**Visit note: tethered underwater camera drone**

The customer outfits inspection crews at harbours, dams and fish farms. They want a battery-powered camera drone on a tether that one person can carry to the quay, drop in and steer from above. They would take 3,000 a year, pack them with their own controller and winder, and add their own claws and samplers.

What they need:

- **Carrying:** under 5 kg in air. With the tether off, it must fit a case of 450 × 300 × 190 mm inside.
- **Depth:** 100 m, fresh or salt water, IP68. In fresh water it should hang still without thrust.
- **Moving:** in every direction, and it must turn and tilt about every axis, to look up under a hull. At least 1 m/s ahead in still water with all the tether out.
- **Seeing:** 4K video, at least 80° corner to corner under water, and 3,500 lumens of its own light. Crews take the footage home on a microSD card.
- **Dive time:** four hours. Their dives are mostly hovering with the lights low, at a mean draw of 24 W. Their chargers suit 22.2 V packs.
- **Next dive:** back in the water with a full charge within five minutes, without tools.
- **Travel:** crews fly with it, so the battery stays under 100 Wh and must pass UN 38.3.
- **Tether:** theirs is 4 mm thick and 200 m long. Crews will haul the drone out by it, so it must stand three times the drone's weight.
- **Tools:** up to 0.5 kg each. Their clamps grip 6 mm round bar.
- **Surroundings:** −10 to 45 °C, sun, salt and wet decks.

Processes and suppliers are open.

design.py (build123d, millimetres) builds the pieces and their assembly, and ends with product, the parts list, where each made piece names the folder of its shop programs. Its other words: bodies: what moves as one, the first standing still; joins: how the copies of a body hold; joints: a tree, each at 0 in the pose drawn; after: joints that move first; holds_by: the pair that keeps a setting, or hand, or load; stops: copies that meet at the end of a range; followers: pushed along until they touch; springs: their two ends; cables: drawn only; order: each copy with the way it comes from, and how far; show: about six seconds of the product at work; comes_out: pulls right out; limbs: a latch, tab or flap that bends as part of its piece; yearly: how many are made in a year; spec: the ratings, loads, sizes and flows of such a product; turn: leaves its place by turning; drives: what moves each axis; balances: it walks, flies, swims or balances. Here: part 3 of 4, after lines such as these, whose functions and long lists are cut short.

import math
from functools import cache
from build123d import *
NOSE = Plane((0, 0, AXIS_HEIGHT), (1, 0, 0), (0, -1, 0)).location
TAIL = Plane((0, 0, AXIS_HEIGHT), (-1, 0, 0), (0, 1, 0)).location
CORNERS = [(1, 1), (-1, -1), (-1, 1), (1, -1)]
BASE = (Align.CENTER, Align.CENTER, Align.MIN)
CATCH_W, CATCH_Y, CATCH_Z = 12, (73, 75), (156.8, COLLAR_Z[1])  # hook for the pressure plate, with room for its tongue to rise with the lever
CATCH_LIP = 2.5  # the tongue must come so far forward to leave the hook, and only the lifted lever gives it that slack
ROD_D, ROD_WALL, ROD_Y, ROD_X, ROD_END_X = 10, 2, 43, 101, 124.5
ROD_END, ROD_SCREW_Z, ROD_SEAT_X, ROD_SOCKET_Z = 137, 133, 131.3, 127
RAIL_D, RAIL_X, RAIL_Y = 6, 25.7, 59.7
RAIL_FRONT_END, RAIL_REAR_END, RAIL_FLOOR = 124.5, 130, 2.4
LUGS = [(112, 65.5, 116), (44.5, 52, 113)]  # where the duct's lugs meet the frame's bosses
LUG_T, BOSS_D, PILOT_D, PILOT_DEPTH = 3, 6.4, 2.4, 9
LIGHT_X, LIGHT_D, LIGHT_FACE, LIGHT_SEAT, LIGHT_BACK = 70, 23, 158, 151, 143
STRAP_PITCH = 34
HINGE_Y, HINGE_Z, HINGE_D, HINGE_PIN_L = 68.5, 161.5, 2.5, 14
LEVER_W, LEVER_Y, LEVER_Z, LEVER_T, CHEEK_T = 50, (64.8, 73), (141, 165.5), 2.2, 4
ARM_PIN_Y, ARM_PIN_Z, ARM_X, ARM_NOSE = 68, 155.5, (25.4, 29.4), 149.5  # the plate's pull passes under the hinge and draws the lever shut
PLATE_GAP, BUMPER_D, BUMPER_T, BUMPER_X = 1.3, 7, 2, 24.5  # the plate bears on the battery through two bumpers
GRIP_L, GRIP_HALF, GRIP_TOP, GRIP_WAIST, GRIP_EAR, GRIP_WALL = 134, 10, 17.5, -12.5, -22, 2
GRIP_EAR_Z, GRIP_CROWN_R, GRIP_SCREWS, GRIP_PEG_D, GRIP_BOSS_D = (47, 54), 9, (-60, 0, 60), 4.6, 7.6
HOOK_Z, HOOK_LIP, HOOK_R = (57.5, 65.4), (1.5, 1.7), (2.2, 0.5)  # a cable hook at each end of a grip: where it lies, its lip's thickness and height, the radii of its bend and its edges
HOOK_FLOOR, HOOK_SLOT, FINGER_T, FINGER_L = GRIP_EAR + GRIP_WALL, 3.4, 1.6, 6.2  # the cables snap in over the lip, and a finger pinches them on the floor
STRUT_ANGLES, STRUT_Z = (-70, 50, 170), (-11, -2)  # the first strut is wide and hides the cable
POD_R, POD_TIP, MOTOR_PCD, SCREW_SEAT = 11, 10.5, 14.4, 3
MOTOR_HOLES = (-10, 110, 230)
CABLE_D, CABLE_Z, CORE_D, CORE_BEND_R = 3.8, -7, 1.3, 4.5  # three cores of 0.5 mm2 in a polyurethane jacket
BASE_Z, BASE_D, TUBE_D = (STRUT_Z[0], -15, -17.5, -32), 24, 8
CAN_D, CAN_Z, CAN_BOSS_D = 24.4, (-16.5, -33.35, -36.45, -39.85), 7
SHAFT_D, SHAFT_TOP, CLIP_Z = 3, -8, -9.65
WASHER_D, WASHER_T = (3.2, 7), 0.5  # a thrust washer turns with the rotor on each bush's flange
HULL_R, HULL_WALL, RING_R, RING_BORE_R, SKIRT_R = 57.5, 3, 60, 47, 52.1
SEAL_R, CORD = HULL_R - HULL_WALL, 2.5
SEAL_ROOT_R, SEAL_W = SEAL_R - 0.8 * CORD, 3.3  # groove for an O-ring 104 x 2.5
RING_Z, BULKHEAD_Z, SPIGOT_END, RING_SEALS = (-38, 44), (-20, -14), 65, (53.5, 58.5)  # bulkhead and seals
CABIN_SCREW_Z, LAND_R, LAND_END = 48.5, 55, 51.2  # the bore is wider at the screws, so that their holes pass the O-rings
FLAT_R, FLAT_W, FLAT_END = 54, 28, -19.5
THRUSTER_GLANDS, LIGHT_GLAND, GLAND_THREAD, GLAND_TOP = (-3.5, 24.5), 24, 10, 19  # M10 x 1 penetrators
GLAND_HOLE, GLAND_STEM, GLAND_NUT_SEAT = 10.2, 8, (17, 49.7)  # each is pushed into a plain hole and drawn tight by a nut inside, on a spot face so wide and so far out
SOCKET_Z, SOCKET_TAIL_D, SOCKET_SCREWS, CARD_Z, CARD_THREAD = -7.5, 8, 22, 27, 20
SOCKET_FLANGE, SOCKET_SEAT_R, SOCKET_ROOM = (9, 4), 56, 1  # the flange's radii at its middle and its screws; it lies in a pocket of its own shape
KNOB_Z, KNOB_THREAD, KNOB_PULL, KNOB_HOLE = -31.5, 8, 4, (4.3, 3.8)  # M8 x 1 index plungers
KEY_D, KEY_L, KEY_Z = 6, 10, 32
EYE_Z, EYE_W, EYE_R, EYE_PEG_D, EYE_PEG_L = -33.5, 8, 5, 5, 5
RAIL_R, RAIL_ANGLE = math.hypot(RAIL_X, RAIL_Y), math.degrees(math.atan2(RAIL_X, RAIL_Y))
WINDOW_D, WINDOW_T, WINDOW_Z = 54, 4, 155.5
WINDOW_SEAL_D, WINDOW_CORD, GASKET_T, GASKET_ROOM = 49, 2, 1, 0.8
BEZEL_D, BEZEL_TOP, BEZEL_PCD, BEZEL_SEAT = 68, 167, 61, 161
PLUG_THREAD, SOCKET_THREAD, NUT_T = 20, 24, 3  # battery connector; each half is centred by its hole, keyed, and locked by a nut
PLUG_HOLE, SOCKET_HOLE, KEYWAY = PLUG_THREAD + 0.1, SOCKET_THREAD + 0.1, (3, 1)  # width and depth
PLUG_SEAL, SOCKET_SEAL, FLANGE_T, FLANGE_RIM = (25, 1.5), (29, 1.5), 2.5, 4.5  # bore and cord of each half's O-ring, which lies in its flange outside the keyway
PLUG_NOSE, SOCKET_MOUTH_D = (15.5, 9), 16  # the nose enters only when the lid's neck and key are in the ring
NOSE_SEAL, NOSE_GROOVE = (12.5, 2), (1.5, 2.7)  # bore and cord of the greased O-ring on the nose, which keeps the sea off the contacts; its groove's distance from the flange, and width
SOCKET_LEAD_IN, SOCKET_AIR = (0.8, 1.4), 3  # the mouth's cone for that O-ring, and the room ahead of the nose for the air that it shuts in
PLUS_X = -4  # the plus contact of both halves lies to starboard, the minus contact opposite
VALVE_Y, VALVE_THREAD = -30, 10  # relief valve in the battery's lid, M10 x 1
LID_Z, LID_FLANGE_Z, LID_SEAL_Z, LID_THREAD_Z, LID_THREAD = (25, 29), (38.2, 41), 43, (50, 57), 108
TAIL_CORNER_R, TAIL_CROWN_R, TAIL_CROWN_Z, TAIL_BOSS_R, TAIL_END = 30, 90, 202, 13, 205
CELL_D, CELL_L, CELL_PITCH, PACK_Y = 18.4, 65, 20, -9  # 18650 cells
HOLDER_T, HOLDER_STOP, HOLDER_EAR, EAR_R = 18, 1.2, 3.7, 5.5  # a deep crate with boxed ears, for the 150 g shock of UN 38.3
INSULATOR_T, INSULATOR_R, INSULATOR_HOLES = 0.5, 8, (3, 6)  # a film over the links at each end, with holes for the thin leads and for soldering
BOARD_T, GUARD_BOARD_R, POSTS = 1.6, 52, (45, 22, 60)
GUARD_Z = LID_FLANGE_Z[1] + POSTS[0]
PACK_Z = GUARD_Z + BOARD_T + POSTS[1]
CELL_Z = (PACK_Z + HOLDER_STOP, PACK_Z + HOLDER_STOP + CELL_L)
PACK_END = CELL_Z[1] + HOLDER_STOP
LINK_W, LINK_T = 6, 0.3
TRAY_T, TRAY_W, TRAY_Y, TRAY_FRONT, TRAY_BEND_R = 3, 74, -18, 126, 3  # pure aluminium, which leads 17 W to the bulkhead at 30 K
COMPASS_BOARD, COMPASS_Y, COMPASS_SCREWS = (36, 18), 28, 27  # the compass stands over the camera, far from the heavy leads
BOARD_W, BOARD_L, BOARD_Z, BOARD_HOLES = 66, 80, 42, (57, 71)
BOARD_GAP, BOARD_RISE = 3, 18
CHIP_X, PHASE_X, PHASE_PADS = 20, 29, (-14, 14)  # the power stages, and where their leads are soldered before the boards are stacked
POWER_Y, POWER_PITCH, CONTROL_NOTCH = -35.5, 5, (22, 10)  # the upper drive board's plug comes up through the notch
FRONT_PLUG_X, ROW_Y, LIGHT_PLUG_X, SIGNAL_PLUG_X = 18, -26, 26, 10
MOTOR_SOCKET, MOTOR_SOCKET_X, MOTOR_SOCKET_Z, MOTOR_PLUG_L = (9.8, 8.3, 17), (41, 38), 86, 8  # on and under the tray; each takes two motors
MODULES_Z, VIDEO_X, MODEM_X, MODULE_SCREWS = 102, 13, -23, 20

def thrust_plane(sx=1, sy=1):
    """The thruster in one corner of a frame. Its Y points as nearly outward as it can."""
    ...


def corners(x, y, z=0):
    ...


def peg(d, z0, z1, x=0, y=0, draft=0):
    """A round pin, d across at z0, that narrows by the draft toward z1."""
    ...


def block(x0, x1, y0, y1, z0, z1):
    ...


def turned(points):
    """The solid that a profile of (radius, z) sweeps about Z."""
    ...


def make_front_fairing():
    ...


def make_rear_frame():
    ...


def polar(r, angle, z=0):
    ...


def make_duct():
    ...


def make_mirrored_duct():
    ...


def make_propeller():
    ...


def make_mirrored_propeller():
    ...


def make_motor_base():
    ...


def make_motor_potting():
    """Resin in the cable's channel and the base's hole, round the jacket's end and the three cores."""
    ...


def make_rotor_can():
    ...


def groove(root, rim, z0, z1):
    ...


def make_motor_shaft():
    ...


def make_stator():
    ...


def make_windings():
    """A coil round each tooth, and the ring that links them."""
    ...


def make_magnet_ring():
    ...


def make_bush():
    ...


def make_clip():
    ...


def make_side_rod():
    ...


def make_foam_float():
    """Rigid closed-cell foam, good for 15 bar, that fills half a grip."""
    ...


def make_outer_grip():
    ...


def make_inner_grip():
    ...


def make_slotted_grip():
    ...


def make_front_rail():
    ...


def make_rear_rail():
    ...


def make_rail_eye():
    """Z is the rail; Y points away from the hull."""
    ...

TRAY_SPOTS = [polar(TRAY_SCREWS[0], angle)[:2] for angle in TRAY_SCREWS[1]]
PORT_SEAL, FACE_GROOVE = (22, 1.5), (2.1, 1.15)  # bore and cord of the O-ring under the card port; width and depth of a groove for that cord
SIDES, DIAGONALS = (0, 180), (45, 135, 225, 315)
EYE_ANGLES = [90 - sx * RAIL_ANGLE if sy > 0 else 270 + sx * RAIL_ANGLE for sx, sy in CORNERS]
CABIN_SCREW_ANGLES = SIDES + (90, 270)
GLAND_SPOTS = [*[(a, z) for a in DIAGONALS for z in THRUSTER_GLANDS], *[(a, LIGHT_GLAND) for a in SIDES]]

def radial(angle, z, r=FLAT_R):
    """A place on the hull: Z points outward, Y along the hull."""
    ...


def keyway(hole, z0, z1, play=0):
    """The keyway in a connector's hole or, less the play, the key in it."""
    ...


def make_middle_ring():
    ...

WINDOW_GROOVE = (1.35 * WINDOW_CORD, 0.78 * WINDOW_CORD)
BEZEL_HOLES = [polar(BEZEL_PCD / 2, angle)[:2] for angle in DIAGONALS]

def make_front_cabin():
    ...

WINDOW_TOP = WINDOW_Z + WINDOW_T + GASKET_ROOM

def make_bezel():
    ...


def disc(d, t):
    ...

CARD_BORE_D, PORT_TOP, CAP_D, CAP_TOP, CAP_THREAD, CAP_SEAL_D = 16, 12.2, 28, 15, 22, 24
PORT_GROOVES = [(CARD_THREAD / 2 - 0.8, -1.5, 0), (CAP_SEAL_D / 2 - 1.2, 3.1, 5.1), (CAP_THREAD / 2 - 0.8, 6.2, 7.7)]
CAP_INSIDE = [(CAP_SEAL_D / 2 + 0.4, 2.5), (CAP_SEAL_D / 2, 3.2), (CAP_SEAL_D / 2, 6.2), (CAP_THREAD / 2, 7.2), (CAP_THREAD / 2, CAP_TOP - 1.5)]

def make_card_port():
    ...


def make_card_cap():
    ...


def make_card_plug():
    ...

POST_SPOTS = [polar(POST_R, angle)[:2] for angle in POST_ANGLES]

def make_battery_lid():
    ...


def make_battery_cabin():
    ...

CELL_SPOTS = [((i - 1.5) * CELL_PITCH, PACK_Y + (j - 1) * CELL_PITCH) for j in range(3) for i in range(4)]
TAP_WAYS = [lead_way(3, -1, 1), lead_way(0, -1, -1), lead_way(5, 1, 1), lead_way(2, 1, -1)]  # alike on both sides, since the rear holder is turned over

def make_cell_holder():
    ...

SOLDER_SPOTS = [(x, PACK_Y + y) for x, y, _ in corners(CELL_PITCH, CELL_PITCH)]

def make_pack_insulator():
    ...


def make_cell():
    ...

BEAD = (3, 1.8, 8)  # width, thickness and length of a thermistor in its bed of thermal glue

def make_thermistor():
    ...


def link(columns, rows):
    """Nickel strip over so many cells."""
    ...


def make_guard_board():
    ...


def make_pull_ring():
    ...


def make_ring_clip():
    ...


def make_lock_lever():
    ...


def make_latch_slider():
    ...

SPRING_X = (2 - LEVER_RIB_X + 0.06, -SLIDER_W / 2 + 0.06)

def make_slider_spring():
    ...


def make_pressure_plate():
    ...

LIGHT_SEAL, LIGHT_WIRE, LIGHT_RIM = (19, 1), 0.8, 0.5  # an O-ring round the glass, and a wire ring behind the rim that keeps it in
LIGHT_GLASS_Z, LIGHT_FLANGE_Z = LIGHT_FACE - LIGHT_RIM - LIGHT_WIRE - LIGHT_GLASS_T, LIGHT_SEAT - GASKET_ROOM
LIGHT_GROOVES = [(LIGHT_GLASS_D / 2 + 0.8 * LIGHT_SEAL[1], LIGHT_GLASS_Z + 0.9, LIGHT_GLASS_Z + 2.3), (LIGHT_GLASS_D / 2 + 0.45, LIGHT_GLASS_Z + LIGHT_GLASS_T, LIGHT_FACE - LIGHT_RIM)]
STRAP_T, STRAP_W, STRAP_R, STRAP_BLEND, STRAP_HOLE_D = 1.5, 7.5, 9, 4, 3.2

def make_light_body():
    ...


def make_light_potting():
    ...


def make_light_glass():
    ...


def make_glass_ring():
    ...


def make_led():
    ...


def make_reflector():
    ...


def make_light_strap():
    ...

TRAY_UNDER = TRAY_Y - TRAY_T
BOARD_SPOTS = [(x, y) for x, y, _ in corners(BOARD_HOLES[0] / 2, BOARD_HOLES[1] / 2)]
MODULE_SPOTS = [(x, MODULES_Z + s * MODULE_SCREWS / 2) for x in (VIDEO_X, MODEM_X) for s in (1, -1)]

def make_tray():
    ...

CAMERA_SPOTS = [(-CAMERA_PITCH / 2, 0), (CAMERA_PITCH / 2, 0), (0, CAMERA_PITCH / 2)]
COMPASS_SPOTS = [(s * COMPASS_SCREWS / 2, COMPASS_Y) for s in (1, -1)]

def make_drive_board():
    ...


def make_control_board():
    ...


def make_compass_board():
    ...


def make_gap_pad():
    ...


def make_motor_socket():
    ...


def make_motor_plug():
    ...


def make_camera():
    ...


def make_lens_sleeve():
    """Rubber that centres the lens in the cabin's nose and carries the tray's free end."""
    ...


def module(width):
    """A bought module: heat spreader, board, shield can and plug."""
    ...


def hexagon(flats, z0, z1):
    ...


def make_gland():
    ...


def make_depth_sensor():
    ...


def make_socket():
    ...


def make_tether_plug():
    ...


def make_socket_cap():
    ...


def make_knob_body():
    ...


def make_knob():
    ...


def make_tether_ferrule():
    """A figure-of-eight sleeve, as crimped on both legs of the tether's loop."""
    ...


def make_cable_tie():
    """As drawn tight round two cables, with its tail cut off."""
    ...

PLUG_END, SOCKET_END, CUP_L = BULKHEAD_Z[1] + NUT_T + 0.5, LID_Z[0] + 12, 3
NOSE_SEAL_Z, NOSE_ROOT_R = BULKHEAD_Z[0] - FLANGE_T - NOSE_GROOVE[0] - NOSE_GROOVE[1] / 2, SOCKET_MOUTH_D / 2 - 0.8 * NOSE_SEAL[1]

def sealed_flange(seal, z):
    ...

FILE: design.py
def make_battery_plug():
    z, (nose, long) = BULKHEAD_Z[0], PLUG_NOSE
    with BuildPart() as plug:
        add([peg(PLUG_THREAD, z, PLUG_END), sealed_flange(PLUG_SEAL, z), peg(nose, z - long, z), keyway(PLUG_HOLE, z, BULKHEAD_Z[1] - 0.5, 0.1), *[peg(3.5, z, PLUG_END + CUP_L, s * PLUS_X) for s in (1, -1)]])
        chamfer(plug.faces().sort_by(Axis.Z)[0].edges(), 1)
        add(groove(NOSE_ROOT_R, nose, NOSE_SEAL_Z - NOSE_GROOVE[1] / 2, NOSE_SEAL_Z + NOSE_GROOVE[1] / 2), mode=Mode.SUBTRACT)
    return plug.part


def make_battery_socket():
    z, r, (wider, long) = LID_Z[0], SOCKET_MOUTH_D / 2, SOCKET_LEAD_IN
    floor = PLUG_NOSE[1] - BULKHEAD_Z[0] + SOCKET_AIR
    with BuildPart() as socket:
        add([peg(SOCKET_THREAD, z, SOCKET_END), sealed_flange(SOCKET_SEAL, z), keyway(SOCKET_HOLE, z, LID_Z[1] - 0.5, 0.1), *[peg(3.5, z, SOCKET_END + CUP_L, s * PLUS_X) for s in (1, -1)]])
        add(turned([(0, z - FLANGE_T), (r + wider, z - FLANGE_T), (r, z - FLANGE_T + long), (r, floor), (0, floor)]), mode=Mode.SUBTRACT)
    return socket.part


def make_relief_valve():
    with BuildPart() as valve:
        add([peg(VALVE_THREAD, -9, 0), hexagon(14, 0, 3.5)])
        add([groove(3.2, 4, 2, 3.5), peg(4, -9, -4)], mode=Mode.SUBTRACT)
    return valve.part


def lock_nut(d):
    return nut(d, d + 4, NUT_T)


def make_card_reader():
    with BuildPart() as reader:
        add([peg(CARD_BORE_D - 0.1, -6, -2), block(-6.5, 6.5, -1.5, 1.5, -2, 6)])
        add(block(-5.6, 5.6, -0.5, 0.5, -5, 6), mode=Mode.SUBTRACT)  # microSD, 11 x 15
    return reader.part


def o_ring(bore, cord):
    with BuildPart() as ring:
        Torus((bore + cord) / 2, cord / 2)
    return ring.part


def tube(bore, outside, length):
    with BuildPart() as sleeve:
        add(groove(bore / 2, outside / 2, 0, length))
    return sleeve.part


def standoff(length, stud):
    with BuildPart() as post:
        add(hexagon(5.5, 0, length))
        if stud:
            add(peg(3, -stud, 0))
        add(peg(3, length, max(length - 8, 0.8) if stud else 0), mode=Mode.SUBTRACT)
    return post.part


def pan_screw(d, length, head, high, point=0):
    """Pan head with a cross recess; a tapping screw has a point."""
    tip = [(0.1 * d, -length), (d / 2, point - length)] if point else [(0.38 * d, -length), (d / 2, 0.12 * d - length)]
    with BuildPart() as screw:
        add(turned([(0, -length), *tip, (d / 2, 0), (head / 2, 0), (head / 2, 0.45 * high), (0.3 * head, high, 0.4 * head), (0, high)]))
        with Locations((0, 0, high)):
            Box(0.5 * head, 0.12 * head, high, mode=Mode.SUBTRACT)
            Box(0.12 * head, 0.5 * head, high, mode=Mode.SUBTRACT)
    return screw.part


def cap_screw(d, length, head):
    with BuildPart() as screw:
        add(turned([(0, -length), (0.38 * d, -length), (d / 2, 0.12 * d - length), (d / 2, 0), (head / 2, 0), (head / 2, 0.9 * d), (head / 2 - 0.15, d), (0, d)]))
        add(hexagon(0.78 * d, d / 2, d), mode=Mode.SUBTRACT)
    return screw.part


def sunk_screw(d, length):
    with BuildPart() as screw:
        add(turned([(0, -length), (0.4 * d, -length), (d / 2, 0.1 * d - length), (d / 2, -0.62 * d), (1.12 * d, 0), (0, 0)]))
        add(hexagon(2, -1.2, 0), mode=Mode.SUBTRACT)
    return screw.part


def nut(d, flats, high):
    with BuildPart() as part:
        add(hexagon(flats, 0, high))
        add(peg(d, 0, high), mode=Mode.SUBTRACT)
    return part.part


def dowel(d, length):
    with BuildPart() as rod:
        Cylinder(d / 2, length, align=BASE)
        chamfer(rod.edges().filter_by(GeomType.CIRCLE), 0.1 * d)
    return rod.part


# ---------------------------------------------------------------- places
ENDS = (NOSE, TAIL)
THRUSTERS = [(end * thrust_plane(sx, sy).location, sx * sy) for end in ENDS for sx, sy in CORNERS]  # place and hand
THRUSTER_NAMES = [f"{end} {'upper' if sy > 0 else 'lower'} {'port' if sx * side > 0 else 'starboard'} propeller" for end, side in (("front", 1), ("rear", -1)) for sx, sy in CORNERS]
SHAFTS = [place for place, _ in THRUSTERS]
FLIP = Rot(180, 0, 0)


def clocked(place, hand):
    """The thruster's place with X along its cable strut."""
    return place * Rot(0, 0, 90 + hand * (STRUT_ANGLES[0] - 90))


def spinning(place, hand):
    """The thruster's place with X toward one of the propeller's screws."""
    return place * Rot(0, 0, hand * MOTOR_HOLES[0])


def in_corner(x, y, sx, sy):
    """For pieces drawn in the upper port corner that are alike at both ends."""
    return NOSE * Pos(sx * x, sy * y, 0) * Rot(0 if sy > 0 else 180, 0 if sx > 0 else 180, 0)


GRIPS = [in_corner(ROD_X, ROD_Y, *c) for c in CORNERS]
RAILS = [NOSE * Pos(*at) for at in corners(RAIL_X, RAIL_Y)]
LIGHTS = [NOSE * Pos(sx * LIGHT_X, 0, 0) for sx in (1, -1)]
SOCKETS = [NOSE * radial(angle, SOCKET_Z, SOCKET_SEAT_R) for angle in (90, 270)]
KNOBS = [NOSE * radial(angle, KNOB_Z, RING_R) for angle in SIDES]
GLANDS = [NOSE * radial(*spot) for spot in GLAND_SPOTS]
CARD = NOSE * radial(90, CARD_Z)
TRAY_TOP = NOSE * Plane((0, TRAY_Y, 0), (-1, 0, 0), (0, 1, 0)).location  # Z upward, Y forward
TRAY_BOTTOM = NOSE * Plane((0, TRAY_UNDER, 0), (1, 0, 0), (0, -1, 0)).location  # Z downward, Y forward
DECKS = [side * Pos(0, BOARD_Z, 0) * Rot(0, 0, 180) for side in (TRAY_TOP, TRAY_BOTTOM)]
STAGE_SPOTS = [(sx * CHIP_X, PHASE_PADS[sy > 0]) for sx, sy in CORNERS]
MOTOR_SOCKETS = [NOSE * Pos(sx * MOTOR_SOCKET_X[sy < 0], TRAY_Y if sy > 0 else TRAY_UNDER, MOTOR_SOCKET_Z) * Rot(0, 0, 90 - 90 * sy) for sx, sy in CORNERS]
DRIVE_TOP = BOARD_GAP + BOARD_T
COMPASS = NOSE * Pos(0, COMPASS_Y, TRAY_FRONT + BOARD_GAP)
PLUS_AFT = [(k // 4 + k % 4 // 2) % 2 == 0 for k in range(12)]  # the pairs run down one side and up the other
THERMISTORS = [TAIL * Pos(*CELL_SPOTS[k], CELL_Z[0] + CELL_L / 2 - BEAD[2] / 2) * Rot(0, 0, angle) for k, angle in ((5, 135), (6, 315))]  # on the two inner cells
FERRULE = TAIL * Plane((0, 99, 96), (1, 0, 0), (0, -0.7, 0.7)).location
TIE_PLANE = Plane((56, 60, 95), (-3, -2.5, -1), (-1, 0, 3))  # on a thruster's cable just before its duct, where a light's cable leaves it
TIES = [NOSE * Plane(*[(sx * x, -y, z) for x, y, z in (TIE_PLANE.origin, TIE_PLANE.x_dir, TIE_PLANE.z_dir)]).location for sx in (1, -1)]
BUMPER_R = TAIL_CROWN_R + PLATE_GAP
BUMPERS = [TAIL * Pos(0, 0, TAIL_CROWN_Z - TAIL_CROWN_R) * Rot(0, s * math.degrees(math.asin(BUMPER_X / BUMPER_R)), 0) * Pos(0, 0, BUMPER_R - BUMPER_T) for s in (1, -1)]


def along_x(y, z, x):
    return TAIL * Plane((x, y, z), z_dir=(1, 0, 0)).location


def on_cells(column, row, aft):
    return TAIL * Pos(column * CELL_PITCH, PACK_Y + row * CELL_PITCH, CELL_Z[1] if aft else CELL_Z[0] - LINK_T)


if __name__ == "__main__":
    screw_m3x6, screw_m3x10, screw_m3x12, screw_m3x16 = [pan_screw(3, length, 5.6, 2.4) for length in (6, 10, 12, 16)]
    screw_m2, screw_m25, screw_sunk, nut_m3 = cap_screw(2, 6, 3.8), cap_screw(2.5, 8, 4.5), sunk_screw(3, 6), nut(3, 5.5, 2.4)
    tapping_29, tapping_22 = pan_screw(2.9, 9.5, 5.5, 2.4, 2.3), pan_screw(2.2, 9.5, 4.2, 1.8, 1.8)
    duct, mirrored_duct, propeller, mirrored_propeller = make_duct(), make_mirrored_duct(), make_propeller(), make_mirrored_propeller()

    base, stator, can, magnets, shaft, bush, clip = make_motor_base(), make_stator(), make_rotor_can(), make_magnet_ring(), make_motor_shaft(), make_bush(), make_clip()
    windings, foam, bumper, cushion = make_windings(), make_foam_float(), disc(BUMPER_D, BUMPER_T), tube(LIGHT_D, LIGHT_D + 2, GASKET_T)
    lead_seal, neck_seal, washer, glass_seal, glass_ring = make_motor_potting(), make_light_potting(), tube(*WASHER_D, WASHER_T), o_ring(*LIGHT_SEAL), make_glass_ring()
    motor_socket, motor_plug, thermistor = make_motor_socket(), make_motor_plug(), make_thermistor()
    rod, outer_grip, inner_grip, slotted_grip = make_side_rod(), make_outer_grip(), make_inner_grip(), make_slotted_grip()
    front_rail, rear_rail, eye, stud, hinge_pin = make_front_rail(), make_rear_rail(), make_rail_eye(), disc(3, 25), dowel(HINGE_D, HINGE_PIN_L)
    light, led, reflector, light_glass, strap, tie = make_light_body(), make_led(), make_reflector(), make_light_glass(), make_light_strap(), make_cable_tie()
    gland, gland_nut, socket, knob_body, knob, hull_seal = make_gland(), lock_nut(GLAND_THREAD), make_socket(), make_knob_body(), make_knob(), o_ring(2 * SEAL_ROOT_R - 0.5, CORD)  # stretched as it sits
    drive_board, gap_pad, spacer, riser = make_drive_board(), make_gap_pad(), tube(3.2, 6, BOARD_GAP), standoff(BOARD_RISE, 0)
    holder, insulator, cell, bridge, end_link = make_cell_holder(), make_pack_insulator(), make_cell(), link(2, 2), link(2, 1)
    lid_post, board_post, pack_post = standoff(POSTS[0], 6), standoff(POSTS[1], 6), standoff(POSTS[2], 8)
    assembly = Compound(children=[
        NOSE * make_middle_ring(),  # Middle ring-1
        NOSE * make_front_cabin(),  # Front cabin-1
        *[NOSE * Pos(0, 0, z + SEAL_W / 2) * hull_seal for z in RING_SEALS],  # Hull O-ring
        *[NOSE * radial(angle, CABIN_SCREW_Z, HULL_R - 0.09) * screw_sunk for angle in CABIN_SCREW_ANGLES],  # Cabin screw
        NOSE * Pos(0, 0, WINDOW_Z - WINDOW_GROOVE[1] / 2) * o_ring(WINDOW_SEAL_D - WINDOW_CORD, WINDOW_CORD),  # Window O-ring-1
        NOSE * Pos(0, 0, WINDOW_Z) * disc(WINDOW_D, WINDOW_T),  # Window-1
        NOSE * Pos(0, 0, WINDOW_TOP - (GASKET_ROOM + GASKET_T) / 2) * tube(WINDOW_D - 4, WINDOW_D, GASKET_T),  # Window gasket-1
        NOSE * make_bezel(),  # Bezel-1
        *[NOSE * Pos(x, y, BEZEL_SEAT) * screw_m25 for x, y in BEZEL_HOLES],  # Bezel screw
        *[place * gland for place in GLANDS],  # Cable gland
        *[NOSE * radial(*spot, GLAND_NUT_SEAT[1] - NUT_T) * gland_nut for spot in GLAND_SPOTS],  # Gland nut
        NOSE * radial(270, CARD_Z) * make_depth_sensor(),  # Depth sensor-1
        *[place * socket for place in SOCKETS],  # Socket
        *[place * Pos(s * SOCKET_SCREWS / 2, 0, 2.5) * screw_m3x6 for place in SOCKETS for s in (1, -1)],  # Socket screw
        SOCKETS[0] * make_tether_plug(),  # Tether plug-1
        SOCKETS[1] * make_socket_cap(),  # Socket cap-1
        FERRULE * make_tether_ferrule(),  # Tether ferrule-1
        CARD * Pos(0, 0, -FACE_GROOVE[1] / 2) * o_ring(*PORT_SEAL),  # Port seal-1
        CARD * make_card_port(),  # Card port-1
        CARD * make_card_reader(),  # Card reader-1
        CARD * Pos(0, 0, sum(PORT_GROOVES[1][1:]) / 2) * o_ring(CAP_SEAL_D - 3, 1.5),  # Cap O-ring-1
        CARD * make_card_plug(),  # Card plug-1
        CARD * make_card_cap(),  # Card cap-1
        *[place * knob_body for place in KNOBS],  # Knob body
        *[place * knob for place in KNOBS],  # Knob
        NOSE * make_battery_plug(),  # Battery plug-1
        NOSE * Pos(0, 0, BULKHEAD_Z[0] - FACE_GROOVE[1] / 2) * o_ring(*PLUG_SEAL),  # Battery plug O-ring-1
        NOSE * Pos(0, 0, NOSE_SEAL_Z) * o_ring(*NOSE_SEAL),  # Plug nose O-ring-1
        NOSE * Pos(0, 0, BULKHEAD_Z[1]) * lock_nut(PLUG_THREAD),  # Plug nut-1
        NOSE * make_tray(),  # Tray-1
        *[NOSE * Pos(x, y, BULKHEAD_Z[1] + TRAY_T) * screw_m3x6 for x, y in TRAY_SPOTS],  # Tray screw, thread lock
        NOSE * make_camera(),  # Camera-1
        NOSE * make_lens_sleeve(),  # Lens sleeve-1
        *[NOSE * Pos(x, y, TRAY_FRONT - TRAY_T) * FLIP * screw_m2 for x, y in CAMERA_SPOTS],  # Camera screw
        TRAY_TOP * Pos(-VIDEO_X, MODULES_Z, 0) * module(42),  # Video processor-1
        TRAY_TOP * Pos(-MODEM_X, MODULES_Z, 0) * module(24),  # Tether modem-1
        *[TRAY_BOTTOM * Pos(x, z, 0) * screw_m3x6 for x, z in MODULE_SPOTS],  # Module screw, thread lock
        *[place * motor_socket for place in MOTOR_SOCKETS],  # Motor socket
        *[place * motor_plug for place in MOTOR_SOCKETS],  # Motor plug
        *[deck * Pos(x, y, 0) * gap_pad for deck in DECKS for x, y in STAGE_SPOTS],  # Thermal pad
        *[deck * Pos(x, y, 0) * spacer for deck in DECKS for x, y in BOARD_SPOTS],  # Board spacer
        *[deck * Pos(0, 0, BOARD_GAP) * drive_board for deck in DECKS],  # Drive board
        *[DECKS[1] * Pos(x, y, DRIVE_TOP) * screw_m3x16 for x, y in BOARD_SPOTS],  # Stack screw
        *[DECKS[0] * Pos(x, y, DRIVE_TOP) * riser for x, y in BOARD_SPOTS],  # Board standoff
        DECKS[0] * Pos(0, 0, DRIVE_TOP + BOARD_RISE) * make_control_board(),  # Control board-1
        *[DECKS[0] * Pos(x, y, DRIVE_TOP + BOARD_RISE + BOARD_T) * screw_m3x6 for x, y in BOARD_SPOTS],  # Board screw
        *[NOSE * Pos(x, y, TRAY_FRONT) * spacer for x, y in COMPASS_SPOTS],  # Compass spacer
        COMPASS * make_compass_board(),  # Compass board-1
        *[NOSE * Pos(x, y, TRAY_FRONT + DRIVE_TOP) * screw_m3x12 for x, y in COMPASS_SPOTS],  # Compass screw
        *[NOSE * Pos(x, y, TRAY_FRONT - TRAY_T) * FLIP * nut_m3 for x, y in COMPASS_SPOTS],  # Compass nut
        *[NOSE * Rot(0, 0, angle - 90) * Pos(0, RAIL_R, EYE_Z) * eye for angle in EYE_ANGLES],  # Rail eye
        *[place * Pos(0, 0, EYE_Z - 12.5) * stud for place in RAILS],  # Rail stud
        *[place * front_rail for place in RAILS],  # Front rail
        *[place * rear_rail for place in RAILS],  # Rear rail
        NOSE * make_front_fairing(),  # Front fairing-1
        TAIL * make_rear_frame(),  # Rear frame-1
        *[end * Pos(*at) * screw_m3x10 for end, z in zip(ENDS, (RAIL_FRONT_END, RAIL_REAR_END)) for at in corners(RAIL_X, RAIL_Y, z + RAIL_FLOOR)],  # Rail screw
        *[place * rod for place in GRIPS],  # Side rod
        *[end * Plane((sx * ROD_SEAT_X, sy * ROD_Y, ROD_SCREW_Z), z_dir=(sx, 0, 0)).location * screw_m3x12 for end in ENDS for sx, sy in CORNERS],  # Rod screw
        *[place * outer_grip for place in GRIPS],  # Outer grip
        *[place * Rot(0, turn, 0) * foam for place in GRIPS for turn in (0, 180)],  # Foam float
        *[place * inner_grip for place in GRIPS[::2]],  # Inner grip
        *[place * slotted_grip for place in GRIPS[1::2]],  # Slotted inner grip
        *[place * Plane((2.4 - GRIP_HALF, 0, z), z_dir=(-1, 0, 0)).location * tapping_22 for place in GRIPS for z in GRIP_SCREWS],  # Grip screw
        *[place * light for place in LIGHTS],  # Light body
        *[place * neck_seal for place in LIGHTS],  # Light potting
        *[place * led for place in LIGHTS],  # LED
        *[place * reflector for place in LIGHTS],  # Reflector
        *[place * Pos(0, 0, LIGHT_GLASS_Z) * light_glass for place in LIGHTS],  # Light glass
        *[place * Pos(0, 0, sum(LIGHT_GROOVES[0][1:]) / 2) * glass_seal for place in LIGHTS],  # Light O-ring
        *[place * Pos(0, 0, sum(LIGHT_GROOVES[1][1:]) / 2) * glass_ring for place in LIGHTS],  # Glass ring
        *[place * Pos(0, 0, LIGHT_SEAT - (GASKET_ROOM + GASKET_T) / 2) * cushion for place in LIGHTS],  # Light cushion
        *[place * Pos(0, 0, LIGHT_BACK - STRAP_T) * strap for place in LIGHTS],  # Light strap
        *[place * Pos(s * STRAP_PITCH / 2, 0, LIGHT_BACK - STRAP_T) * FLIP * tapping_29 for place in LIGHTS for s in (1, -1)],  # Strap screw
        *[place * tie for place in TIES],  # Cable tie
        *[place * duct for place, hand in THRUSTERS if hand > 0],  # Right-hand duct
        *[place * mirrored_duct for place, hand in THRUSTERS if hand < 0],  # Left-hand duct
        *[end * Pos(sx * x, sy * y, z - LUG_T) * FLIP * tapping_29 for end in ENDS for sx, sy in CORNERS for x, y, z in LUGS],  # Duct screw
        *[clocked(*t) * base for t in THRUSTERS],  # Motor base
        *[clocked(*t) * Pos(*polar(MOTOR_PCD / 2, angle, STRUT_Z[0] + SCREW_SEAT)) * screw_m2 for t in THRUSTERS for angle in (60, 180, 300)],  # Motor screw
        *[place * seat * bush for place in SHAFTS for seat in (Pos(0, 0, BASE_Z[0]), Pos(0, 0, BASE_Z[3]) * FLIP)],  # Motor bush
        *[clocked(*t) * lead_seal for t in THRUSTERS],  # Motor potting
        *[place * stator for place in SHAFTS],  # Stator
        *[place * windings for place in SHAFTS],  # Stator windings
        *[spinning(*t) * can for t in THRUSTERS],  # Rotor can
        *[place * magnets for place in SHAFTS],  # Rotor magnets
        *[place * shaft for place in SHAFTS],  # Motor shaft
        *[place * Pos(0, 0, CLIP_Z + 0.02) * clip for place in SHAFTS],  # Shaft clip
        *[place * Pos(0, 0, z) * washer for place in SHAFTS for z in (CAN_Z[1], CLIP_Z - WASHER_T)],  # Thrust washer
        *[place * propeller for place, hand in THRUSTERS if hand > 0],  # Right-hand propeller
        *[place * mirrored_propeller for place, hand in THRUSTERS if hand < 0],  # Left-hand propeller
        *[spinning(*t) * Pos(*polar(MOTOR_PCD / 2, angle, CAN_Z[2] - SCREW_SEAT)) * FLIP * screw_m2 for t in THRUSTERS for angle in (0, 120, 240)],  # Propeller screw
        TAIL * make_battery_lid(),  # Battery lid-1
        TAIL * make_battery_socket(),  # Battery socket-1
        TAIL * Pos(0, 0, LID_Z[0] - FACE_GROOVE[1] / 2) * o_ring(*SOCKET_SEAL),  # Battery socket O-ring-1
        TAIL * Pos(0, 0, LID_Z[1]) * lock_nut(SOCKET_THREAD),  # Socket nut-1
        TAIL * Pos(0, VALVE_Y, LID_Z[0]) * FLIP * make_relief_valve(),  # Relief valve-1
        TAIL * radial(90, KEY_Z, HULL_R - KEY_L) * dowel(KEY_D, KEY_L),  # Battery key-1
        TAIL * Pos(0, 0, LID_SEAL_Z + SEAL_W / 2) * hull_seal,  # Lid O-ring-1
        TAIL * make_battery_cabin(),  # Battery cabin-1
        *[TAIL * Pos(x, y, LID_FLANGE_Z[1]) * lid_post for x, y in POST_SPOTS],  # Lid standoff
        TAIL * Pos(0, 0, GUARD_Z + BOARD_T) * Rot(0, 180, 0) * make_guard_board(),  # Battery protection board-1
        *[TAIL * Pos(x, y, GUARD_Z + BOARD_T) * board_post for x, y in POST_SPOTS],  # Short standoff
        *[TAIL * place * holder for place in (Pos(0, 0, PACK_Z), Pos(0, 0, PACK_END) * Rot(0, 180, 0))],  # Cell holder
        *[TAIL * Pos(x, y, PACK_Z + HOLDER_EAR) * pack_post for x, y in POST_SPOTS],  # Pack standoff
        *[TAIL * Pos(x, y, PACK_END) * screw_m3x10 for x, y in POST_SPOTS],  # Pack screw
        *[TAIL * (Pos(x, y, CELL_Z[0]) if aft else Pos(x, y, CELL_Z[1]) * FLIP) * cell for (x, y), aft in zip(CELL_SPOTS, PLUS_AFT)],  # Cell
        *[place * thermistor for place in THERMISTORS],  # Cell thermistor
        *[on_cells(column, row, row > 0) * bridge for row in (0.5, -0.5) for column in (1, -1)],  # Cell bridge
        on_cells(0, -1, True) * link(4, 1),  # Long cell link-1
        *[on_cells(column, 1, False) * end_link for column in (1, -1)],  # End cell link
        *[TAIL * Pos(0, 0, z) * insulator for z in (PACK_Z - INSULATOR_T, PACK_END)],  # Pack insulator
        TAIL * make_pull_ring(),  # Pull ring-1
        TAIL * make_ring_clip(),  # Ring clip-1
        TAIL * Pos(0, 0, TAIL_END + 2) * screw_m3x6,  # Clip screw-1
        TAIL * make_lock_lever(),  # Lock lever-1
        *[along_x(HINGE_Y, HINGE_Z, x) * hinge_pin for x in (-LEVER_W / 2, LEVER_W / 2 - HINGE_PIN_L)],  # Hinge pin
        along_x(ARM_PIN_Y, ARM_PIN_Z, -30) * dowel(HINGE_D, 60),  # Arm pin-1
        TAIL * make_latch_slider(),  # Latch slider-1
        along_x(ARM_PIN_Y, ARM_PIN_Z, SPRING_X[0]) * make_slider_spring(),  # Slider spring-1
        TAIL * make_pressure_plate(),  # Pressure plate-1
        *[place * bumper for place in BUMPERS],  # Plate bumper
    ])


# ---------------------------------------------------------------- product
YELLOW, BLACK, ANODISED = "#f7d716 plastic", "black plastic", "#1c1c1f anodised"
ALLOY = "aluminium 6061-T6"
MOTOR = "frameless brushless outrunner motor 18.6 x 14, 9 slots, 12 poles of N35SH, 350 KV, 22 V 7 A, sensorless, epoxy coated, water-cooled"
PLUNGER = "compact stainless index plunger M8 x 1, 4 mm pin, locks out by a quarter turn"


def point(place, x=0, y=0, z=0):
    return [round(v, 3) for v in (place * Pos(x, y, z)).position]


def way(place, x=0, y=0, z=1):
    return [round(v, 5) for v in ((place * Pos(x, y, z)).position - place.position).normalized()]


def made(name, material, finish, **more):
    return {name: {"folder": name.lower().replace(" ", "_").replace("-", "_"), "material": material, "finish": finish, **more}}


def bought(name, what, material, finish, grams, **more):
    return {name: {"bought": what, "material": material, "finish": finish, "grams": grams, **more}}


def standard(what, *names, finish="stainless steel"):
    return {name: {"bought": what, "material": "stainless steel 316", "finish": finish} for name in names}


def thread(male, d, pitch, start, end):
    return {"male": male, "d": d, "pitch": pitch, "from": list(start), "to": list(end)}


def axial(male, d, pitch, z0, z1, x=0, y=0):
    return thread(male, d, pitch, (x, y, z0), (x, y, z1))


def post_threads(length, stud):
    return [axial(True, 3, 0.5, 0, -stud), axial(False, 3, 0.5, length, max(length - 8, 0.8))]


def copies(name, first, last=None):
    return [f"{name}-{k}" for k in range(first, (last or first) + 1)]


PIECES = {
    **made("Middle ring", ALLOY, ANODISED),
    **made("Front cabin", ALLOY, ANODISED),
    **made("Bezel", ALLOY, ANODISED),
    **made("Card port", ALLOY, ANODISED, threads=[axial(True, CARD_THREAD, 1, PORT_GROOVES[0][1], -6), axial(True, CAP_THREAD, 1, PORT_GROOVES[2][2], PORT_TOP)]),
    **made("Card cap", ALLOY, ANODISED, threads=[axial(False, CAP_THREAD, 1, CAP_INSIDE[3][1], PORT_TOP)]),
    **made("Card plug", "rubber NBR", "black rubber"),
    **made("Tray", "aluminium 1050-H14", "aluminium"),
    **made("Drive board", "FR4", "green"),
    **made("Control board", "FR4", "green"),
    **made("Compass board", "FR4", "green"),
    **made("Rail eye", "PA6-GF30", BLACK),
    **made("Front rail", ALLOY, ANODISED),
    **made("Rear rail", ALLOY, ANODISED),
    **made("Front fairing", "ASA", YELLOW),
    **made("Rear frame", "ASA", YELLOW),
    **made("Side rod", "aluminium 6063-T6", ANODISED),
    **made("Outer grip", "ASA", YELLOW),
    **made("Inner grip", "ASA", YELLOW),
    **made("Slotted inner grip", "ASA", YELLOW),
    **made("Foam float", "foam", "dark grey plastic"),
    **made("Light body", ALLOY, ANODISED),
    **made("Reflector", ALLOY, "white paint"),
    **made("Light strap", "stainless steel 316", "stainless steel"),
    **made("Right-hand duct", "PC", BLACK),
    **made("Left-hand duct", "PC", BLACK),
    **made("Motor base", ALLOY, ANODISED),
    **made("Rotor can", "stainless steel 430", "black paint"),
    **made("Motor shaft", "stainless steel 316", "stainless steel"),
    **made("Right-hand propeller", "PC", BLACK),
    **made("Left-hand propeller", "PC", BLACK),
    **made("Battery lid", ALLOY, ANODISED, threads=[axial(True, LID_THREAD, 1.5, LID_THREAD_Z[0], LID_THREAD_Z[1] - 1)]),
    **made("Battery cabin", ALLOY, ANODISED, threads=[axial(False, LID_THREAD, 1.5, LID_THREAD_Z[0], LID_THREAD_Z[1] + 1)]),
    **made("Battery protection board", "FR4", "green"),
    **made("Cell holder", "PC-ABS V0", BLACK),
    **made("Pack insulator", "PC V0", BLACK),  # self-adhesive film
    **made("Ring clip", "PA6-GF30", BLACK),
    **made("Lock lever", "PA6-GF30", BLACK),
    **made("Latch slider", "acetal (POM)", BLACK),
    **made("Slider spring", "stainless steel 304", "stainless steel"),
    **made("Pressure plate", "PC", BLACK),
    # Machine screws and studs not named with thread lock have a nylon locking patch, which PC and ASA bear
    # Those in the hull's wet blind threads are set in sealant, which keeps the brine out
    **standard("ISO7045 M3x6", "Tray screw, thread lock", "Socket screw", "Module screw, thread lock", "Board screw", "Clip screw"),
    **standard("ISO7045 M3x10", "Rail screw", "Pack screw"),
    **standard("ISO7045 M3x12", "Rod screw", "Compass screw"),
    **standard("ISO4032 M3", "Compass nut"),
    **standard("ISO7045 M3x16", "Stack screw"),
    **standard("ISO10642 M3x6", "Cabin screw"),
    **standard("ISO4762 M2x6", "Camera screw", "Motor screw", "Propeller screw", finish="blackened steel"),
    **standard("ISO4762 M2.5x8", "Bezel screw", finish="blackened steel"),
    **standard("TAPPING 2.9x9.5", "Strap screw", "Duct screw"),
    **standard("TAPPING 2.2x9.5", "Grip screw"),
    **standard("DIN6799 2.3", "Shaft clip"),
    **standard("ISO7089 M3", "Thrust washer"),
    **bought("Hinge pin", "knurled hinge pin 2.5 x 14, A4", "stainless steel 316", "stainless steel", 0.5),
    **bought("Battery key", "knurled pin 6 x 10, A4", "stainless steel 316", "blackened steel", 2.2),
    **bought("Arm pin", "knurled hinge pin 2.5 x 60, A4", "stainless steel 316", "stainless steel", 2.3),
    **bought("Rail stud", "threaded stud M3 x 25, A4", "stainless steel 316", "stainless steel", 1.1, threads=[axial(True, 3, 0.5, 0, 25)]),
    **{name: {"bought": size, "material": "rubber NBR", "finish": "black rubber"} for name, size in (("Hull O-ring", "ORING 104x2.5"), ("Lid O-ring", "ORING 104x2.5"), ("Window O-ring", "ORING 47x2"), ("Cap O-ring", "ORING 21x1.5"),
                                                                                                       ("Port seal", "ORING 22x1.5"), ("Light O-ring", "ORING 19x1"), ("Battery plug O-ring", "ORING 25x1.5"), ("Battery socket O-ring", "ORING 29x1.5"), ("Plug nose O-ring", "ORING 12.5x2"))},
    **bought("Glass ring", "wire snap ring 0.8 for a 19.6 bore, A4", "stainless steel 316", "stainless steel", 0.2),
    **bought("Window", "toughened glass disc 54 x 4", "glass", "clear", 23),
    **bought("Window gasket", "flat EPDM washer 50 x 54 x 1", "rubber EPDM", "black rubber", 0.4),
    **bought("Light cushion", "flat silicone washer 23 x 25 x 1, 40 Shore A", "silicone", "black rubber", 0.1),
    **bought("Lens sleeve", "rubber lens sleeve 16.4 x 24.4 x 5", "rubber EPDM", "black rubber", 1.4),
    **bought("Plate bumper", "self-adhesive rubber bumper 7 x 2", "rubber EPDM", "black rubber", 0.1),
    **bought("Light potting", "polyurethane potting compound", "TPU", "black rubber", 0.35),
    **bought("Motor potting", "polyurethane potting compound", "TPU", "black rubber", 0.3),
    **bought("Light glass", "toughened glass disc 19.5 x 3, edge polished", "glass", "clear", 2.2),
    **bought("LED", "LED 12 V 1.5 A, 2000 lm, 5000 K, with its ballast and a 100k thermistor on a copper board, water-cooled through its housing", "copper", "#f4e9b0 plastic", 3),
    **bought("Cable gland", "potted cable penetrator M10 x 1 with face O-ring, 30 bar", ALLOY, ANODISED, 6, threads=[axial(True, GLAND_THREAD, 1, 0, -GLAND_STEM)]),
    **bought("Gland nut", "lock nut M10 x 1, 14 across flats", ALLOY, "aluminium", 0.7, threads=[axial(False, GLAND_THREAD, 1, 0, NUT_T)]),
    **bought("Depth sensor", "depth and temperature sensor M10 x 1 with face O-ring, 30 bar, I2C 3.3 V", ALLOY, ANODISED, 5, threads=[axial(True, GLAND_THREAD, 1, 0, -GLAND_STEM)]),
    **bought("Socket", "sealed flange socket with face O-ring, keyed, 7 pins, 30 V 5 A, 30 bar", ALLOY, ANODISED, 9, threads=[axial(True, 14, 1, 6, 13)]),
    **bought("Tether plug", "sealed cable plug with O-ring and cable clamp, keyed, 7 pins, 30 V 5 A, 30 bar", ALLOY, ANODISED, 16, threads=[axial(False, 14, 1, 6, 13)]),
    **bought("Socket cap", "sealing cap M14 x 1 with O-ring", ALLOY, ANODISED, 3, threads=[axial(False, 14, 1, 6, 13)]),
    **bought("Tether ferrule", "figure-of-eight crimp sleeve for 4 mm cable, 10 long", "aluminium 1050-H14", ANODISED, 1),
    **bought("Cable tie", "cable tie 2.5 x 100, UV-proof nylon, 80 N", "PA6", BLACK, 0.15),
    **bought("Card reader", "microSD card holder with lead, 3.3 V", "PBT-GF30", BLACK, 2),
    **bought("Knob body", PLUNGER, "stainless steel 316", "blackened steel", 8, threads=[axial(True, KNOB_THREAD, 1, 0, -7.5)]),
    **bought("Knob", PLUNGER, "stainless steel 316", BLACK, 4),
    **bought("Battery plug", "sealed blind-mate bulkhead plug M20 x 1, flange 34 and nose 15.5 with O-ring grooves, keyed, floating contacts, 2 x 40 A and 4 signals", "PPS-GF40", BLACK, 13, threads=[axial(True, PLUG_THREAD, 1, BULKHEAD_Z[1] - 0.5, PLUG_END)]),
    **bought("Battery socket", "sealed blind-mate bulkhead socket M24 x 1, flange 38 with O-ring groove, keyed, 2 x 40 A and 4 signals", "PPS-GF40", BLACK, 13, threads=[axial(True, SOCKET_THREAD, 1, LID_Z[1] - 0.5, SOCKET_END)]),
    **bought("Relief valve", "pressure relief valve M10 x 1 with face O-ring and test port, opens at 0.5 bar from inside, tight to 30 bar from outside", ALLOY, ANODISED, 4, threads=[axial(True, VALVE_THREAD, 1, 0, -9)]),
    **bought("Motor socket", "in-line crimp socket, 3 mm pitch, 2 x 3 pins, keyed, 8 A a pin", "PA6", BLACK, 1.8),
    **bought("Motor plug", "in-line crimp plug with latch, 3 mm pitch, 2 x 3 pins, keyed, 8 A a pin", "PA6", BLACK, 1.5),
    **bought("Cell thermistor", "insulated bead thermistor 10k NTC with leads", "PBT-GF30", BLACK, 0.1),
    **bought("Plug nut", "lock nut M20 x 1, 24 across flats", ALLOY, "aluminium", 1.5, threads=[axial(False, PLUG_THREAD, 1, 0, NUT_T)]),
    **bought("Socket nut", "lock nut M24 x 1, 28 across flats", ALLOY, "aluminium", 1.8, threads=[axial(False, SOCKET_THREAD, 1, 0, NUT_T)]),
    **bought("Camera", "camera module 1/2.3 inch, 12 MP, f/1.8, 152 degree lens, 3.3 V 1 W", "PC", BLACK, 22, threads=[axial(False, 2, 0.4, TRAY_FRONT, TRAY_FRONT + 5, x, y) for x, y in CAMERA_SPOTS]),
    **bought("Video processor", "4K video encoder module on a heat spreader, 5 V 4 W", ALLOY, "aluminium", 30, threads=[axial(False, 3, 0.5, 0, 5, 0, s * MODULE_SCREWS / 2) for s in (1, -1)]),
    **bought("Tether modem", "power-line modem module on a heat spreader, 5 V 1.5 W", ALLOY, "aluminium", 17, threads=[axial(False, 3, 0.5, 0, 5, 0, s * MODULE_SCREWS / 2) for s in (1, -1)]),
    **bought("Thermal pad", "self-adhesive thermal gap pad 14 x 14 x 4, 20 Shore 00, 6 W/mK", "silicone", "grey rubber", 2.2),
    **bought("Board spacer", "aluminium spacer 3.2 x 6 x 3", ALLOY, "aluminium", 0.2),
    **bought("Compass spacer", "aluminium spacer 3.2 x 6 x 3", ALLOY, "aluminium", 0.2),
    **bought("Board standoff", "hexagon standoff M3 x 18", ALLOY, "aluminium", 1, threads=[axial(False, 3, 0.5, 0, BOARD_RISE)]),
    **bought("Lid standoff", "male-female hexagon standoff M3 x 45 + 6", ALLOY, "aluminium", 3.2, threads=post_threads(POSTS[0], 6)),
    **bought("Short standoff", "male-female hexagon standoff M3 x 22 + 6", ALLOY, "aluminium", 1.5, threads=post_threads(POSTS[1], 6)),
    **bought("Pack standoff", "male-female hexagon standoff M3 x 60 + 8", ALLOY, "aluminium", 4.2, threads=post_threads(POSTS[2], 8)),
    **bought("Cell", "lithium-ion cell 18650, flat top with insulating ring, 3.7 V 2.2 Ah, 20 A", "steel DC01", "#2f7fc1 plastic", 44),
    **bought("Cell bridge", "nickel cell connector 2 x 2, 20 pitch, 0.3 thick", "nickel silver", "nickel", 1.3),
    **bought("Long cell link", "nickel strip 6 x 0.3 x 66", "nickel silver", "nickel", 1),
    **bought("End cell link", "nickel strip 6 x 0.3 x 26", "nickel silver", "nickel", 0.4),
    **bought("Stator", MOTOR, "electrical steel M270-35A", "dark grey paint", 13),
    **bought("Stator windings", MOTOR, "copper, potted", "copper", 7),
    **bought("Rotor magnets", MOTOR, "neodymium", "dark grey paint", 6.7),
    **bought("Motor bush", "flanged plain bush 3 x 4.5 x 5, flange 7.5, self-lubricating PPS for use under water, PV 0.74 dry", "PPS-GF40", "dark grey plastic", 0.1),
    **bought("Pull ring", "welded D-ring 3 x 24, A4", "stainless steel 316", "stainless steel", 4.5),
}
ROTORS = [[*[f"{name}-{k + 1}" for name in ("Rotor can", "Rotor magnets", "Motor shaft", "Shaft clip")], *copies("Thrust washer", 2 * k + 1, 2 * k + 2)] for k in range(8)]
HANDED = [f"{'Right' if hand > 0 else 'Left'}-hand {{}}-{k // 4 * 2 + k % 2 + 1}" for k, (_, hand) in enumerate(THRUSTERS)]
BATTERY = ["Battery lid-1", "Battery socket-1", "Battery socket O-ring-1", "Socket nut-1", "Relief valve-1", "Battery key-1", "Lid O-ring-1", "Battery cabin-1", "Battery protection board-1", "Long cell link-1", "Ring clip-1", "Clip screw-1",
           *[copy for name, count in (("Lid standoff", 3), ("Short standoff", 3), ("Pack standoff", 3), ("Pack screw", 3), ("Cell holder", 2), ("Pack insulator", 2), ("Cell", 12), ("Cell thermistor", 2), ("Cell bridge", 4), ("End cell link", 2)) for copy in copies(name, 1, count)]]
WELDS = {"Cell bridge-1": (7, 8, 11, 12), "Cell bridge-2": (5, 6, 9, 10), "Cell bridge-3": (3, 4, 7, 8), "Cell bridge-4": (1, 2, 5, 6), "Long cell link-1": (1, 2, 3, 4), "End cell link-1": (11, 12), "End cell link-2": (9, 10)}
LEVER_SWING, PLATE_SWING, TONGUE_LIFT = 156, 156, 15
FORE, AFT, UP, DOWN, PORT, STARBOARD = [0, -1, 0], [0, 1, 0], [0, 0, 1], [0, 0, -1], [1, 0, 0], [-1, 0, 0]


def put(what, source=None, travel=20):
    return {"put": [what] if isinstance(what, str) else what, **({"from": source, "travel": travel} if source else {})}


def poured(what):
    return {"put": [what], "in_place": "poured"}


def group(name, *steps):
    return {"group": name, "steps": list(steps)}


def thruster_steps(k):
    place, n = SHAFTS[k], k + 1
    out, back = way(place), way(place, z=-1)
    return [
        group(f"rotor {n}", put(f"Rotor can-{n}"), put(f"Motor shaft-{n}", out, 35), put(f"Rotor magnets-{n}", out, 30), put(f"Thrust washer-{2 * n - 1}", out, 30)),
        group(f"motor {n}", put(f"Motor base-{n}"), put(f"Motor bush-{2 * n - 1}", out, 8), put(f"Motor bush-{2 * n}", back, 8), put([f"Stator-{n}", f"Stator windings-{n}"], back),
              put(f"@rotor {n}", back, 30), put(f"Thrust washer-{2 * n}", out, 5), put(f"Shaft clip-{n}", way(place, -1, 0, 0), 18)),
        group(f"thruster {n}", put(HANDED[k].format("duct")), put(f"@motor {n}", back, 45), put(copies("Motor screw", 3 * n - 2, 3 * n), out, 25), poured(f"Motor potting-{n}"),
              put(HANDED[k].format("propeller"), back, 35), put(copies("Propeller screw", 3 * n - 2, 3 * n), back, 22)),
    ]


def light_steps(n):
    return group(f"light {n}", put(f"Light body-{n}"), put(f"LED-{n}", FORE, 14), poured(f"Light potting-{n}"), put(f"Reflector-{n}", FORE, 12), put(f"Light O-ring-{n}", FORE, 6), put(f"Light glass-{n}", FORE, 6),
                 {"put": [f"Glass ring-{n}"], "in_place": "opened"}, put(f"Light cushion-{n}", FORE, 10))


def grip_steps(k):
    n, side = k + 1, CORNERS[k][0]
    return group(f"grip {n}", put(f"Outer grip-{n}"), put(f"Foam float-{2 * n}", [-side, 0, 0]), put(f"Side rod-{n}", [-side, 0, 0], 50), put(f"Foam float-{2 * n - 1}", [-side, 0, 0]),
                 put(f"{'Slotted inner' if k % 2 else 'Inner'} grip-{k // 2 + 1}", [-side, 0, 0]), put(copies("Grip screw", 3 * n - 2, 3 * n), [-side, 0, 0], 15))


def outward(name, places, travel=20):
    return [put(f"{name}-{k + 1}", way(place), travel) for k, place in enumerate(places)]


ORDER = [
    *[step for k in range(8) for step in thruster_steps(k)],

    light_steps(1), light_steps(2), *map(grip_steps, range(4)),
    group("front cabin", put("Front cabin-1"), put("Window O-ring-1", FORE, 8), put("Window-1", FORE, 8), put("Window gasket-1", FORE, 8), put("Bezel-1", FORE, 8), put(copies("Bezel screw", 1, 4), FORE)),
    group("electronics", put("Tray-1"), put("Camera-1", FORE), put("Lens sleeve-1", FORE, 8), put(copies("Camera screw", 1, 3), AFT, 12),
          put(["Video processor-1", "Tether modem-1"], UP, 45), put(copies("Module screw, thread lock", 1, 4), DOWN, 30),
          put([*copies("Thermal pad", 5, 8), *copies("Board spacer", 5, 8)], DOWN, 30), put("Drive board-2", DOWN, 30), put(copies("Stack screw", 1, 4), DOWN, 35),
          put([*copies("Thermal pad", 1, 4), *copies("Board spacer", 1, 4)], UP, 45), put("Drive board-1", UP, 45), put(copies("Board standoff", 1, 4), UP, 40), put("Control board-1", UP, 30), put(copies("Board screw", 1, 4), UP, 25),
          put(copies("Compass spacer", 1, 2), FORE, 32), put("Compass board-1", FORE, 30), put(copies("Compass screw", 1, 2), FORE, 40), put(copies("Compass nut", 1, 2), AFT, 8),
          *[put(f"Motor socket-{k + 1}", way(place, 0, 1, 0), 40) for k, place in enumerate(MOTOR_SOCKETS)]),
    group("cell pack", put("Cell holder-1"), put(copies("Cell", 1, 12), AFT, 22), put(copies("Cell thermistor", 1, 2), AFT, 45), put(["End cell link-1", "End cell link-2", "Cell bridge-3", "Cell bridge-4"], FORE, 5), put("Pack insulator-1", FORE, 5)),
    group("battery socket", put("Battery socket-1"), put("Battery socket O-ring-1", AFT)), group("battery plug", put("Battery plug-1"), put("Battery plug O-ring-1", FORE), put("Plug nose O-ring-1", AFT)),
    group("battery", put("Battery lid-1"), put("Battery key-1", UP, 8), put("@battery socket", FORE), put("Socket nut-1", AFT, 30), put("Relief valve-1", FORE), put("Lid O-ring-1", AFT), put(copies("Lid standoff", 1, 3), AFT, 25), put("Battery protection board-1", AFT), put(copies("Short standoff", 1, 3), AFT, 12),
          put("@cell pack", AFT, 10), put(copies("Pack standoff", 1, 3), AFT, 80), put("Cell holder-2", AFT, 22), put(copies("Pack screw", 1, 3), AFT, 12), put(["Cell bridge-1", "Cell bridge-2", "Long cell link-1"], AFT, 5), put("Pack insulator-2", AFT, 5), put("Battery cabin-1", AFT, 105)),
    # Each gland is potted on the cable of its thruster or light, which hangs loose on it until the cabin is shut. It is pushed in straight and held by its hexagon, and only its nut turns.
    # The cores' crimped contacts pass the gland's hole and its nut, and then click into their plugs.
    put("Middle ring-1"), put("@battery plug", AFT, 35), put("Plug nut-1", FORE, 85), *outward("Cable gland", GLANDS),
    *[{"put": [f"Gland nut-{k + 1}"], "path": [[-8 * v for v in way(place)], [0, -85, 0]]} for k, place in enumerate(GLANDS)],
    put("Depth sensor-1", DOWN), *outward("Socket", SOCKETS), put(copies("Socket screw", 1, 2), UP), put(copies("Socket screw", 3, 4), DOWN), put("Socket cap-1", DOWN),
    put("Port seal-1", UP), group("card port", put("Card port-1"), put("Card reader-1", UP), put("Cap O-ring-1", UP, 12)), put("@card port", UP), put("Card plug-1", UP), put("Card cap-1", UP),
    *[put([f"Knob body-{k + 1}", f"Knob-{k + 1}"], way(place)) for k, place in enumerate(KNOBS)],
    *[put(f"Rail eye-{k + 1}", way(NOSE * radial(angle, EYE_Z)), 12) for k, angle in enumerate(EYE_ANGLES)],
    # The tray is lifted past the glands' leads. Every lead is then plugged in, ahead of the ring's mouth.
    {"put": ["@electronics"], "path": [[0, 0, 5], [0, -85, 0]]}, put(copies("Tray screw, thread lock", 1, 4), FORE, 170), put(copies("Motor plug", 1, 4), FORE, 12),
    put("Hull O-ring-1", FORE, 110), put("Hull O-ring-2", FORE, 110), put("@front cabin", FORE, 120),
    *outward("Cabin screw", [NOSE * radial(angle, 0) for angle in CABIN_SCREW_ANGLES]),
    put(copies("Rail stud", 1, 4), AFT), put(copies("Front rail", 1, 4), FORE), put(copies("Rear rail", 1, 4), AFT),
    # The frames take the hanging thrusters and lights. The cables have the slack to bring them on, and are snapped into the grips' hooks and tied last.
    group("front end", put("Front fairing-1"), put(["@light 1"], AFT, 70), put(["@light 2"], AFT, 70), {"put": copies("Light strap", 1, 2), "path": [[0, 50, 0], [0, 0, -12]]}, put(copies("Strap screw", 1, 4), AFT, 55),
          *[put(f"@thruster {n}", AFT, 70) for n in (1, 2, 3, 4)], put(copies("Duct screw", 1, 8), AFT, 40)),
    group("rear end", put("Rear frame-1"), *[put(f"@thruster {n}", FORE, 70) for n in (5, 6, 7, 8)], put(copies("Duct screw", 9, 16), FORE, 40)),
    put("@front end", FORE, 70), put(copies("Rail screw", 1, 4), FORE, 45),
    *[{"put": [f"@grip {k + 1}"], "path": [[0, 14, 0], [sx * 50, 0, 0]]} for k, (sx, _) in enumerate(CORNERS)],
    put("@rear end", AFT, 40), put(copies("Rail screw", 5, 8), AFT, 45),
    *[put(f"Rod screw-{4 * e + k + 1}", way(end, sx, 0, 0), 15) for e, end in enumerate(ENDS) for k, (sx, _) in enumerate(CORNERS)],
    {"put": copies("Cable tie", 1, 2), "in_place": "tied"},
    {**put("@battery", AFT, 150), "aside": {"Knob-1": [KNOB_PULL, 0, 0], "Knob-2": [-KNOB_PULL, 0, 0]}},
    put("Latch slider-1", AFT, 30), put("Slider spring-1", UP), put("Lock lever-1", UP), put("Hinge pin-1", PORT), put("Hinge pin-2", STARBOARD),
    group("plate", put("Pressure plate-1"), put(copies("Plate bumper", 1, 2), FORE, 60)),
    {"put": ["@plate"], "turn": {"at": point(TAIL, 0, -45, CATCH_Z[0] - CATCH_LIP), "axis": way(TAIL, 1, 0, 0), "angle": 22}, "path": [[0, 0, -8], [0, 60, 0]]},
    put("Arm pin-1", PORT, 65), put("Pull ring-1", AFT), put("Ring clip-1", AFT), put("Clip screw-1", AFT), put("Tether plug-1", UP), put("Tether ferrule-1", UP),
]


def cable(d, finish, *legs, body="hull"):
    """A cable through points. A leg is a place, then its points; three more numbers give the way the cable runs there."""
    spots = [(Vector(point(place, *p[:3])), way(place, *p[3:]) if p[3:] else None) for place, *points in legs for p in points]
    around = lambda k: (spots[min(k + 1, len(spots) - 1)][0] - spots[k][0]).normalized() + (spots[k][0] - spots[k - 1][0]).normalized() if 0 < k < len(spots) - 1 else spots[max(k, 1)][0] - spots[max(k, 1) - 1][0]
    return {"d": d, "finish": finish, "through": [[body, list(at), heading or [round(v, 4) for v in around(k).normalized()]] for k, (at, heading) in enumerate(spots)]}


def flipped(sx, sy, *points):
    return [tuple(v * s for v, s in zip(p, (sx, sy, 1) * 2)) for p in points]


CONTROL_TOP = TRAY_Y + DRIVE_TOP + BOARD_RISE + BOARD_T
UPPER_TOP, LOWER_TOP, MODULE_TOP, MODULE_PLUG_Z = TRAY_Y + DRIVE_TOP, TRAY_UNDER - DRIVE_TOP, TRAY_Y + 12, MODULES_Z - 14
POWER_Z, ROW_Z, REAR_EDGE = BOARD_Z - POWER_Y, BOARD_Z - ROW_Y, BOARD_Z - BOARD_L / 2
CUP_Z, SIGNAL_TOP = PLUG_END + CUP_L, CONTROL_TOP + 6
POWER_PLUG_H, POWER_BEND = 10.5, 7.5
GLAND_END = FLAT_R - GLAND_STEM
GH_PITCH, WINDOW_RING = 1.25, 2.5
TAPS = [(SOLDER_SPOTS[2], TAP_WAYS[0]), (SOLDER_SPOTS[1], None), (SOLDER_SPOTS[1], TAP_WAYS[1]), (SOLDER_SPOTS[3], None), (SOLDER_SPOTS[0], TAP_WAYS[2])]  # on bridges 2 and 4, the long link, bridges 3 and 1
CORE_SPOTS = [(0.75, 0), (-0.37, 0.65), (-0.37, -0.65)]  # in the jacket: outward of the bend, and across it


def to_duct(lane):
    """The way through a grip's hook and round the duct's tail to the tie. A light's cable takes the second lane."""
    hook = [(ROD_X - (lane + 0.5) * (CABLE_D + 0.1), ROD_Y + HOOK_FLOOR + HOOK_SLOT / 2, z, 0, 0, 1) for z in (HOOK_Z[0] - 1, GRIP_L / 2)]
    return [*hook, (73 - lane, 52 - lane, 84 - 4 * lane, -0.84, 0.52, -0.1), (*TIE_PLANE.from_local_coords((lane * CABLE_D, 0, 0)), *TIE_PLANE.z_dir)]
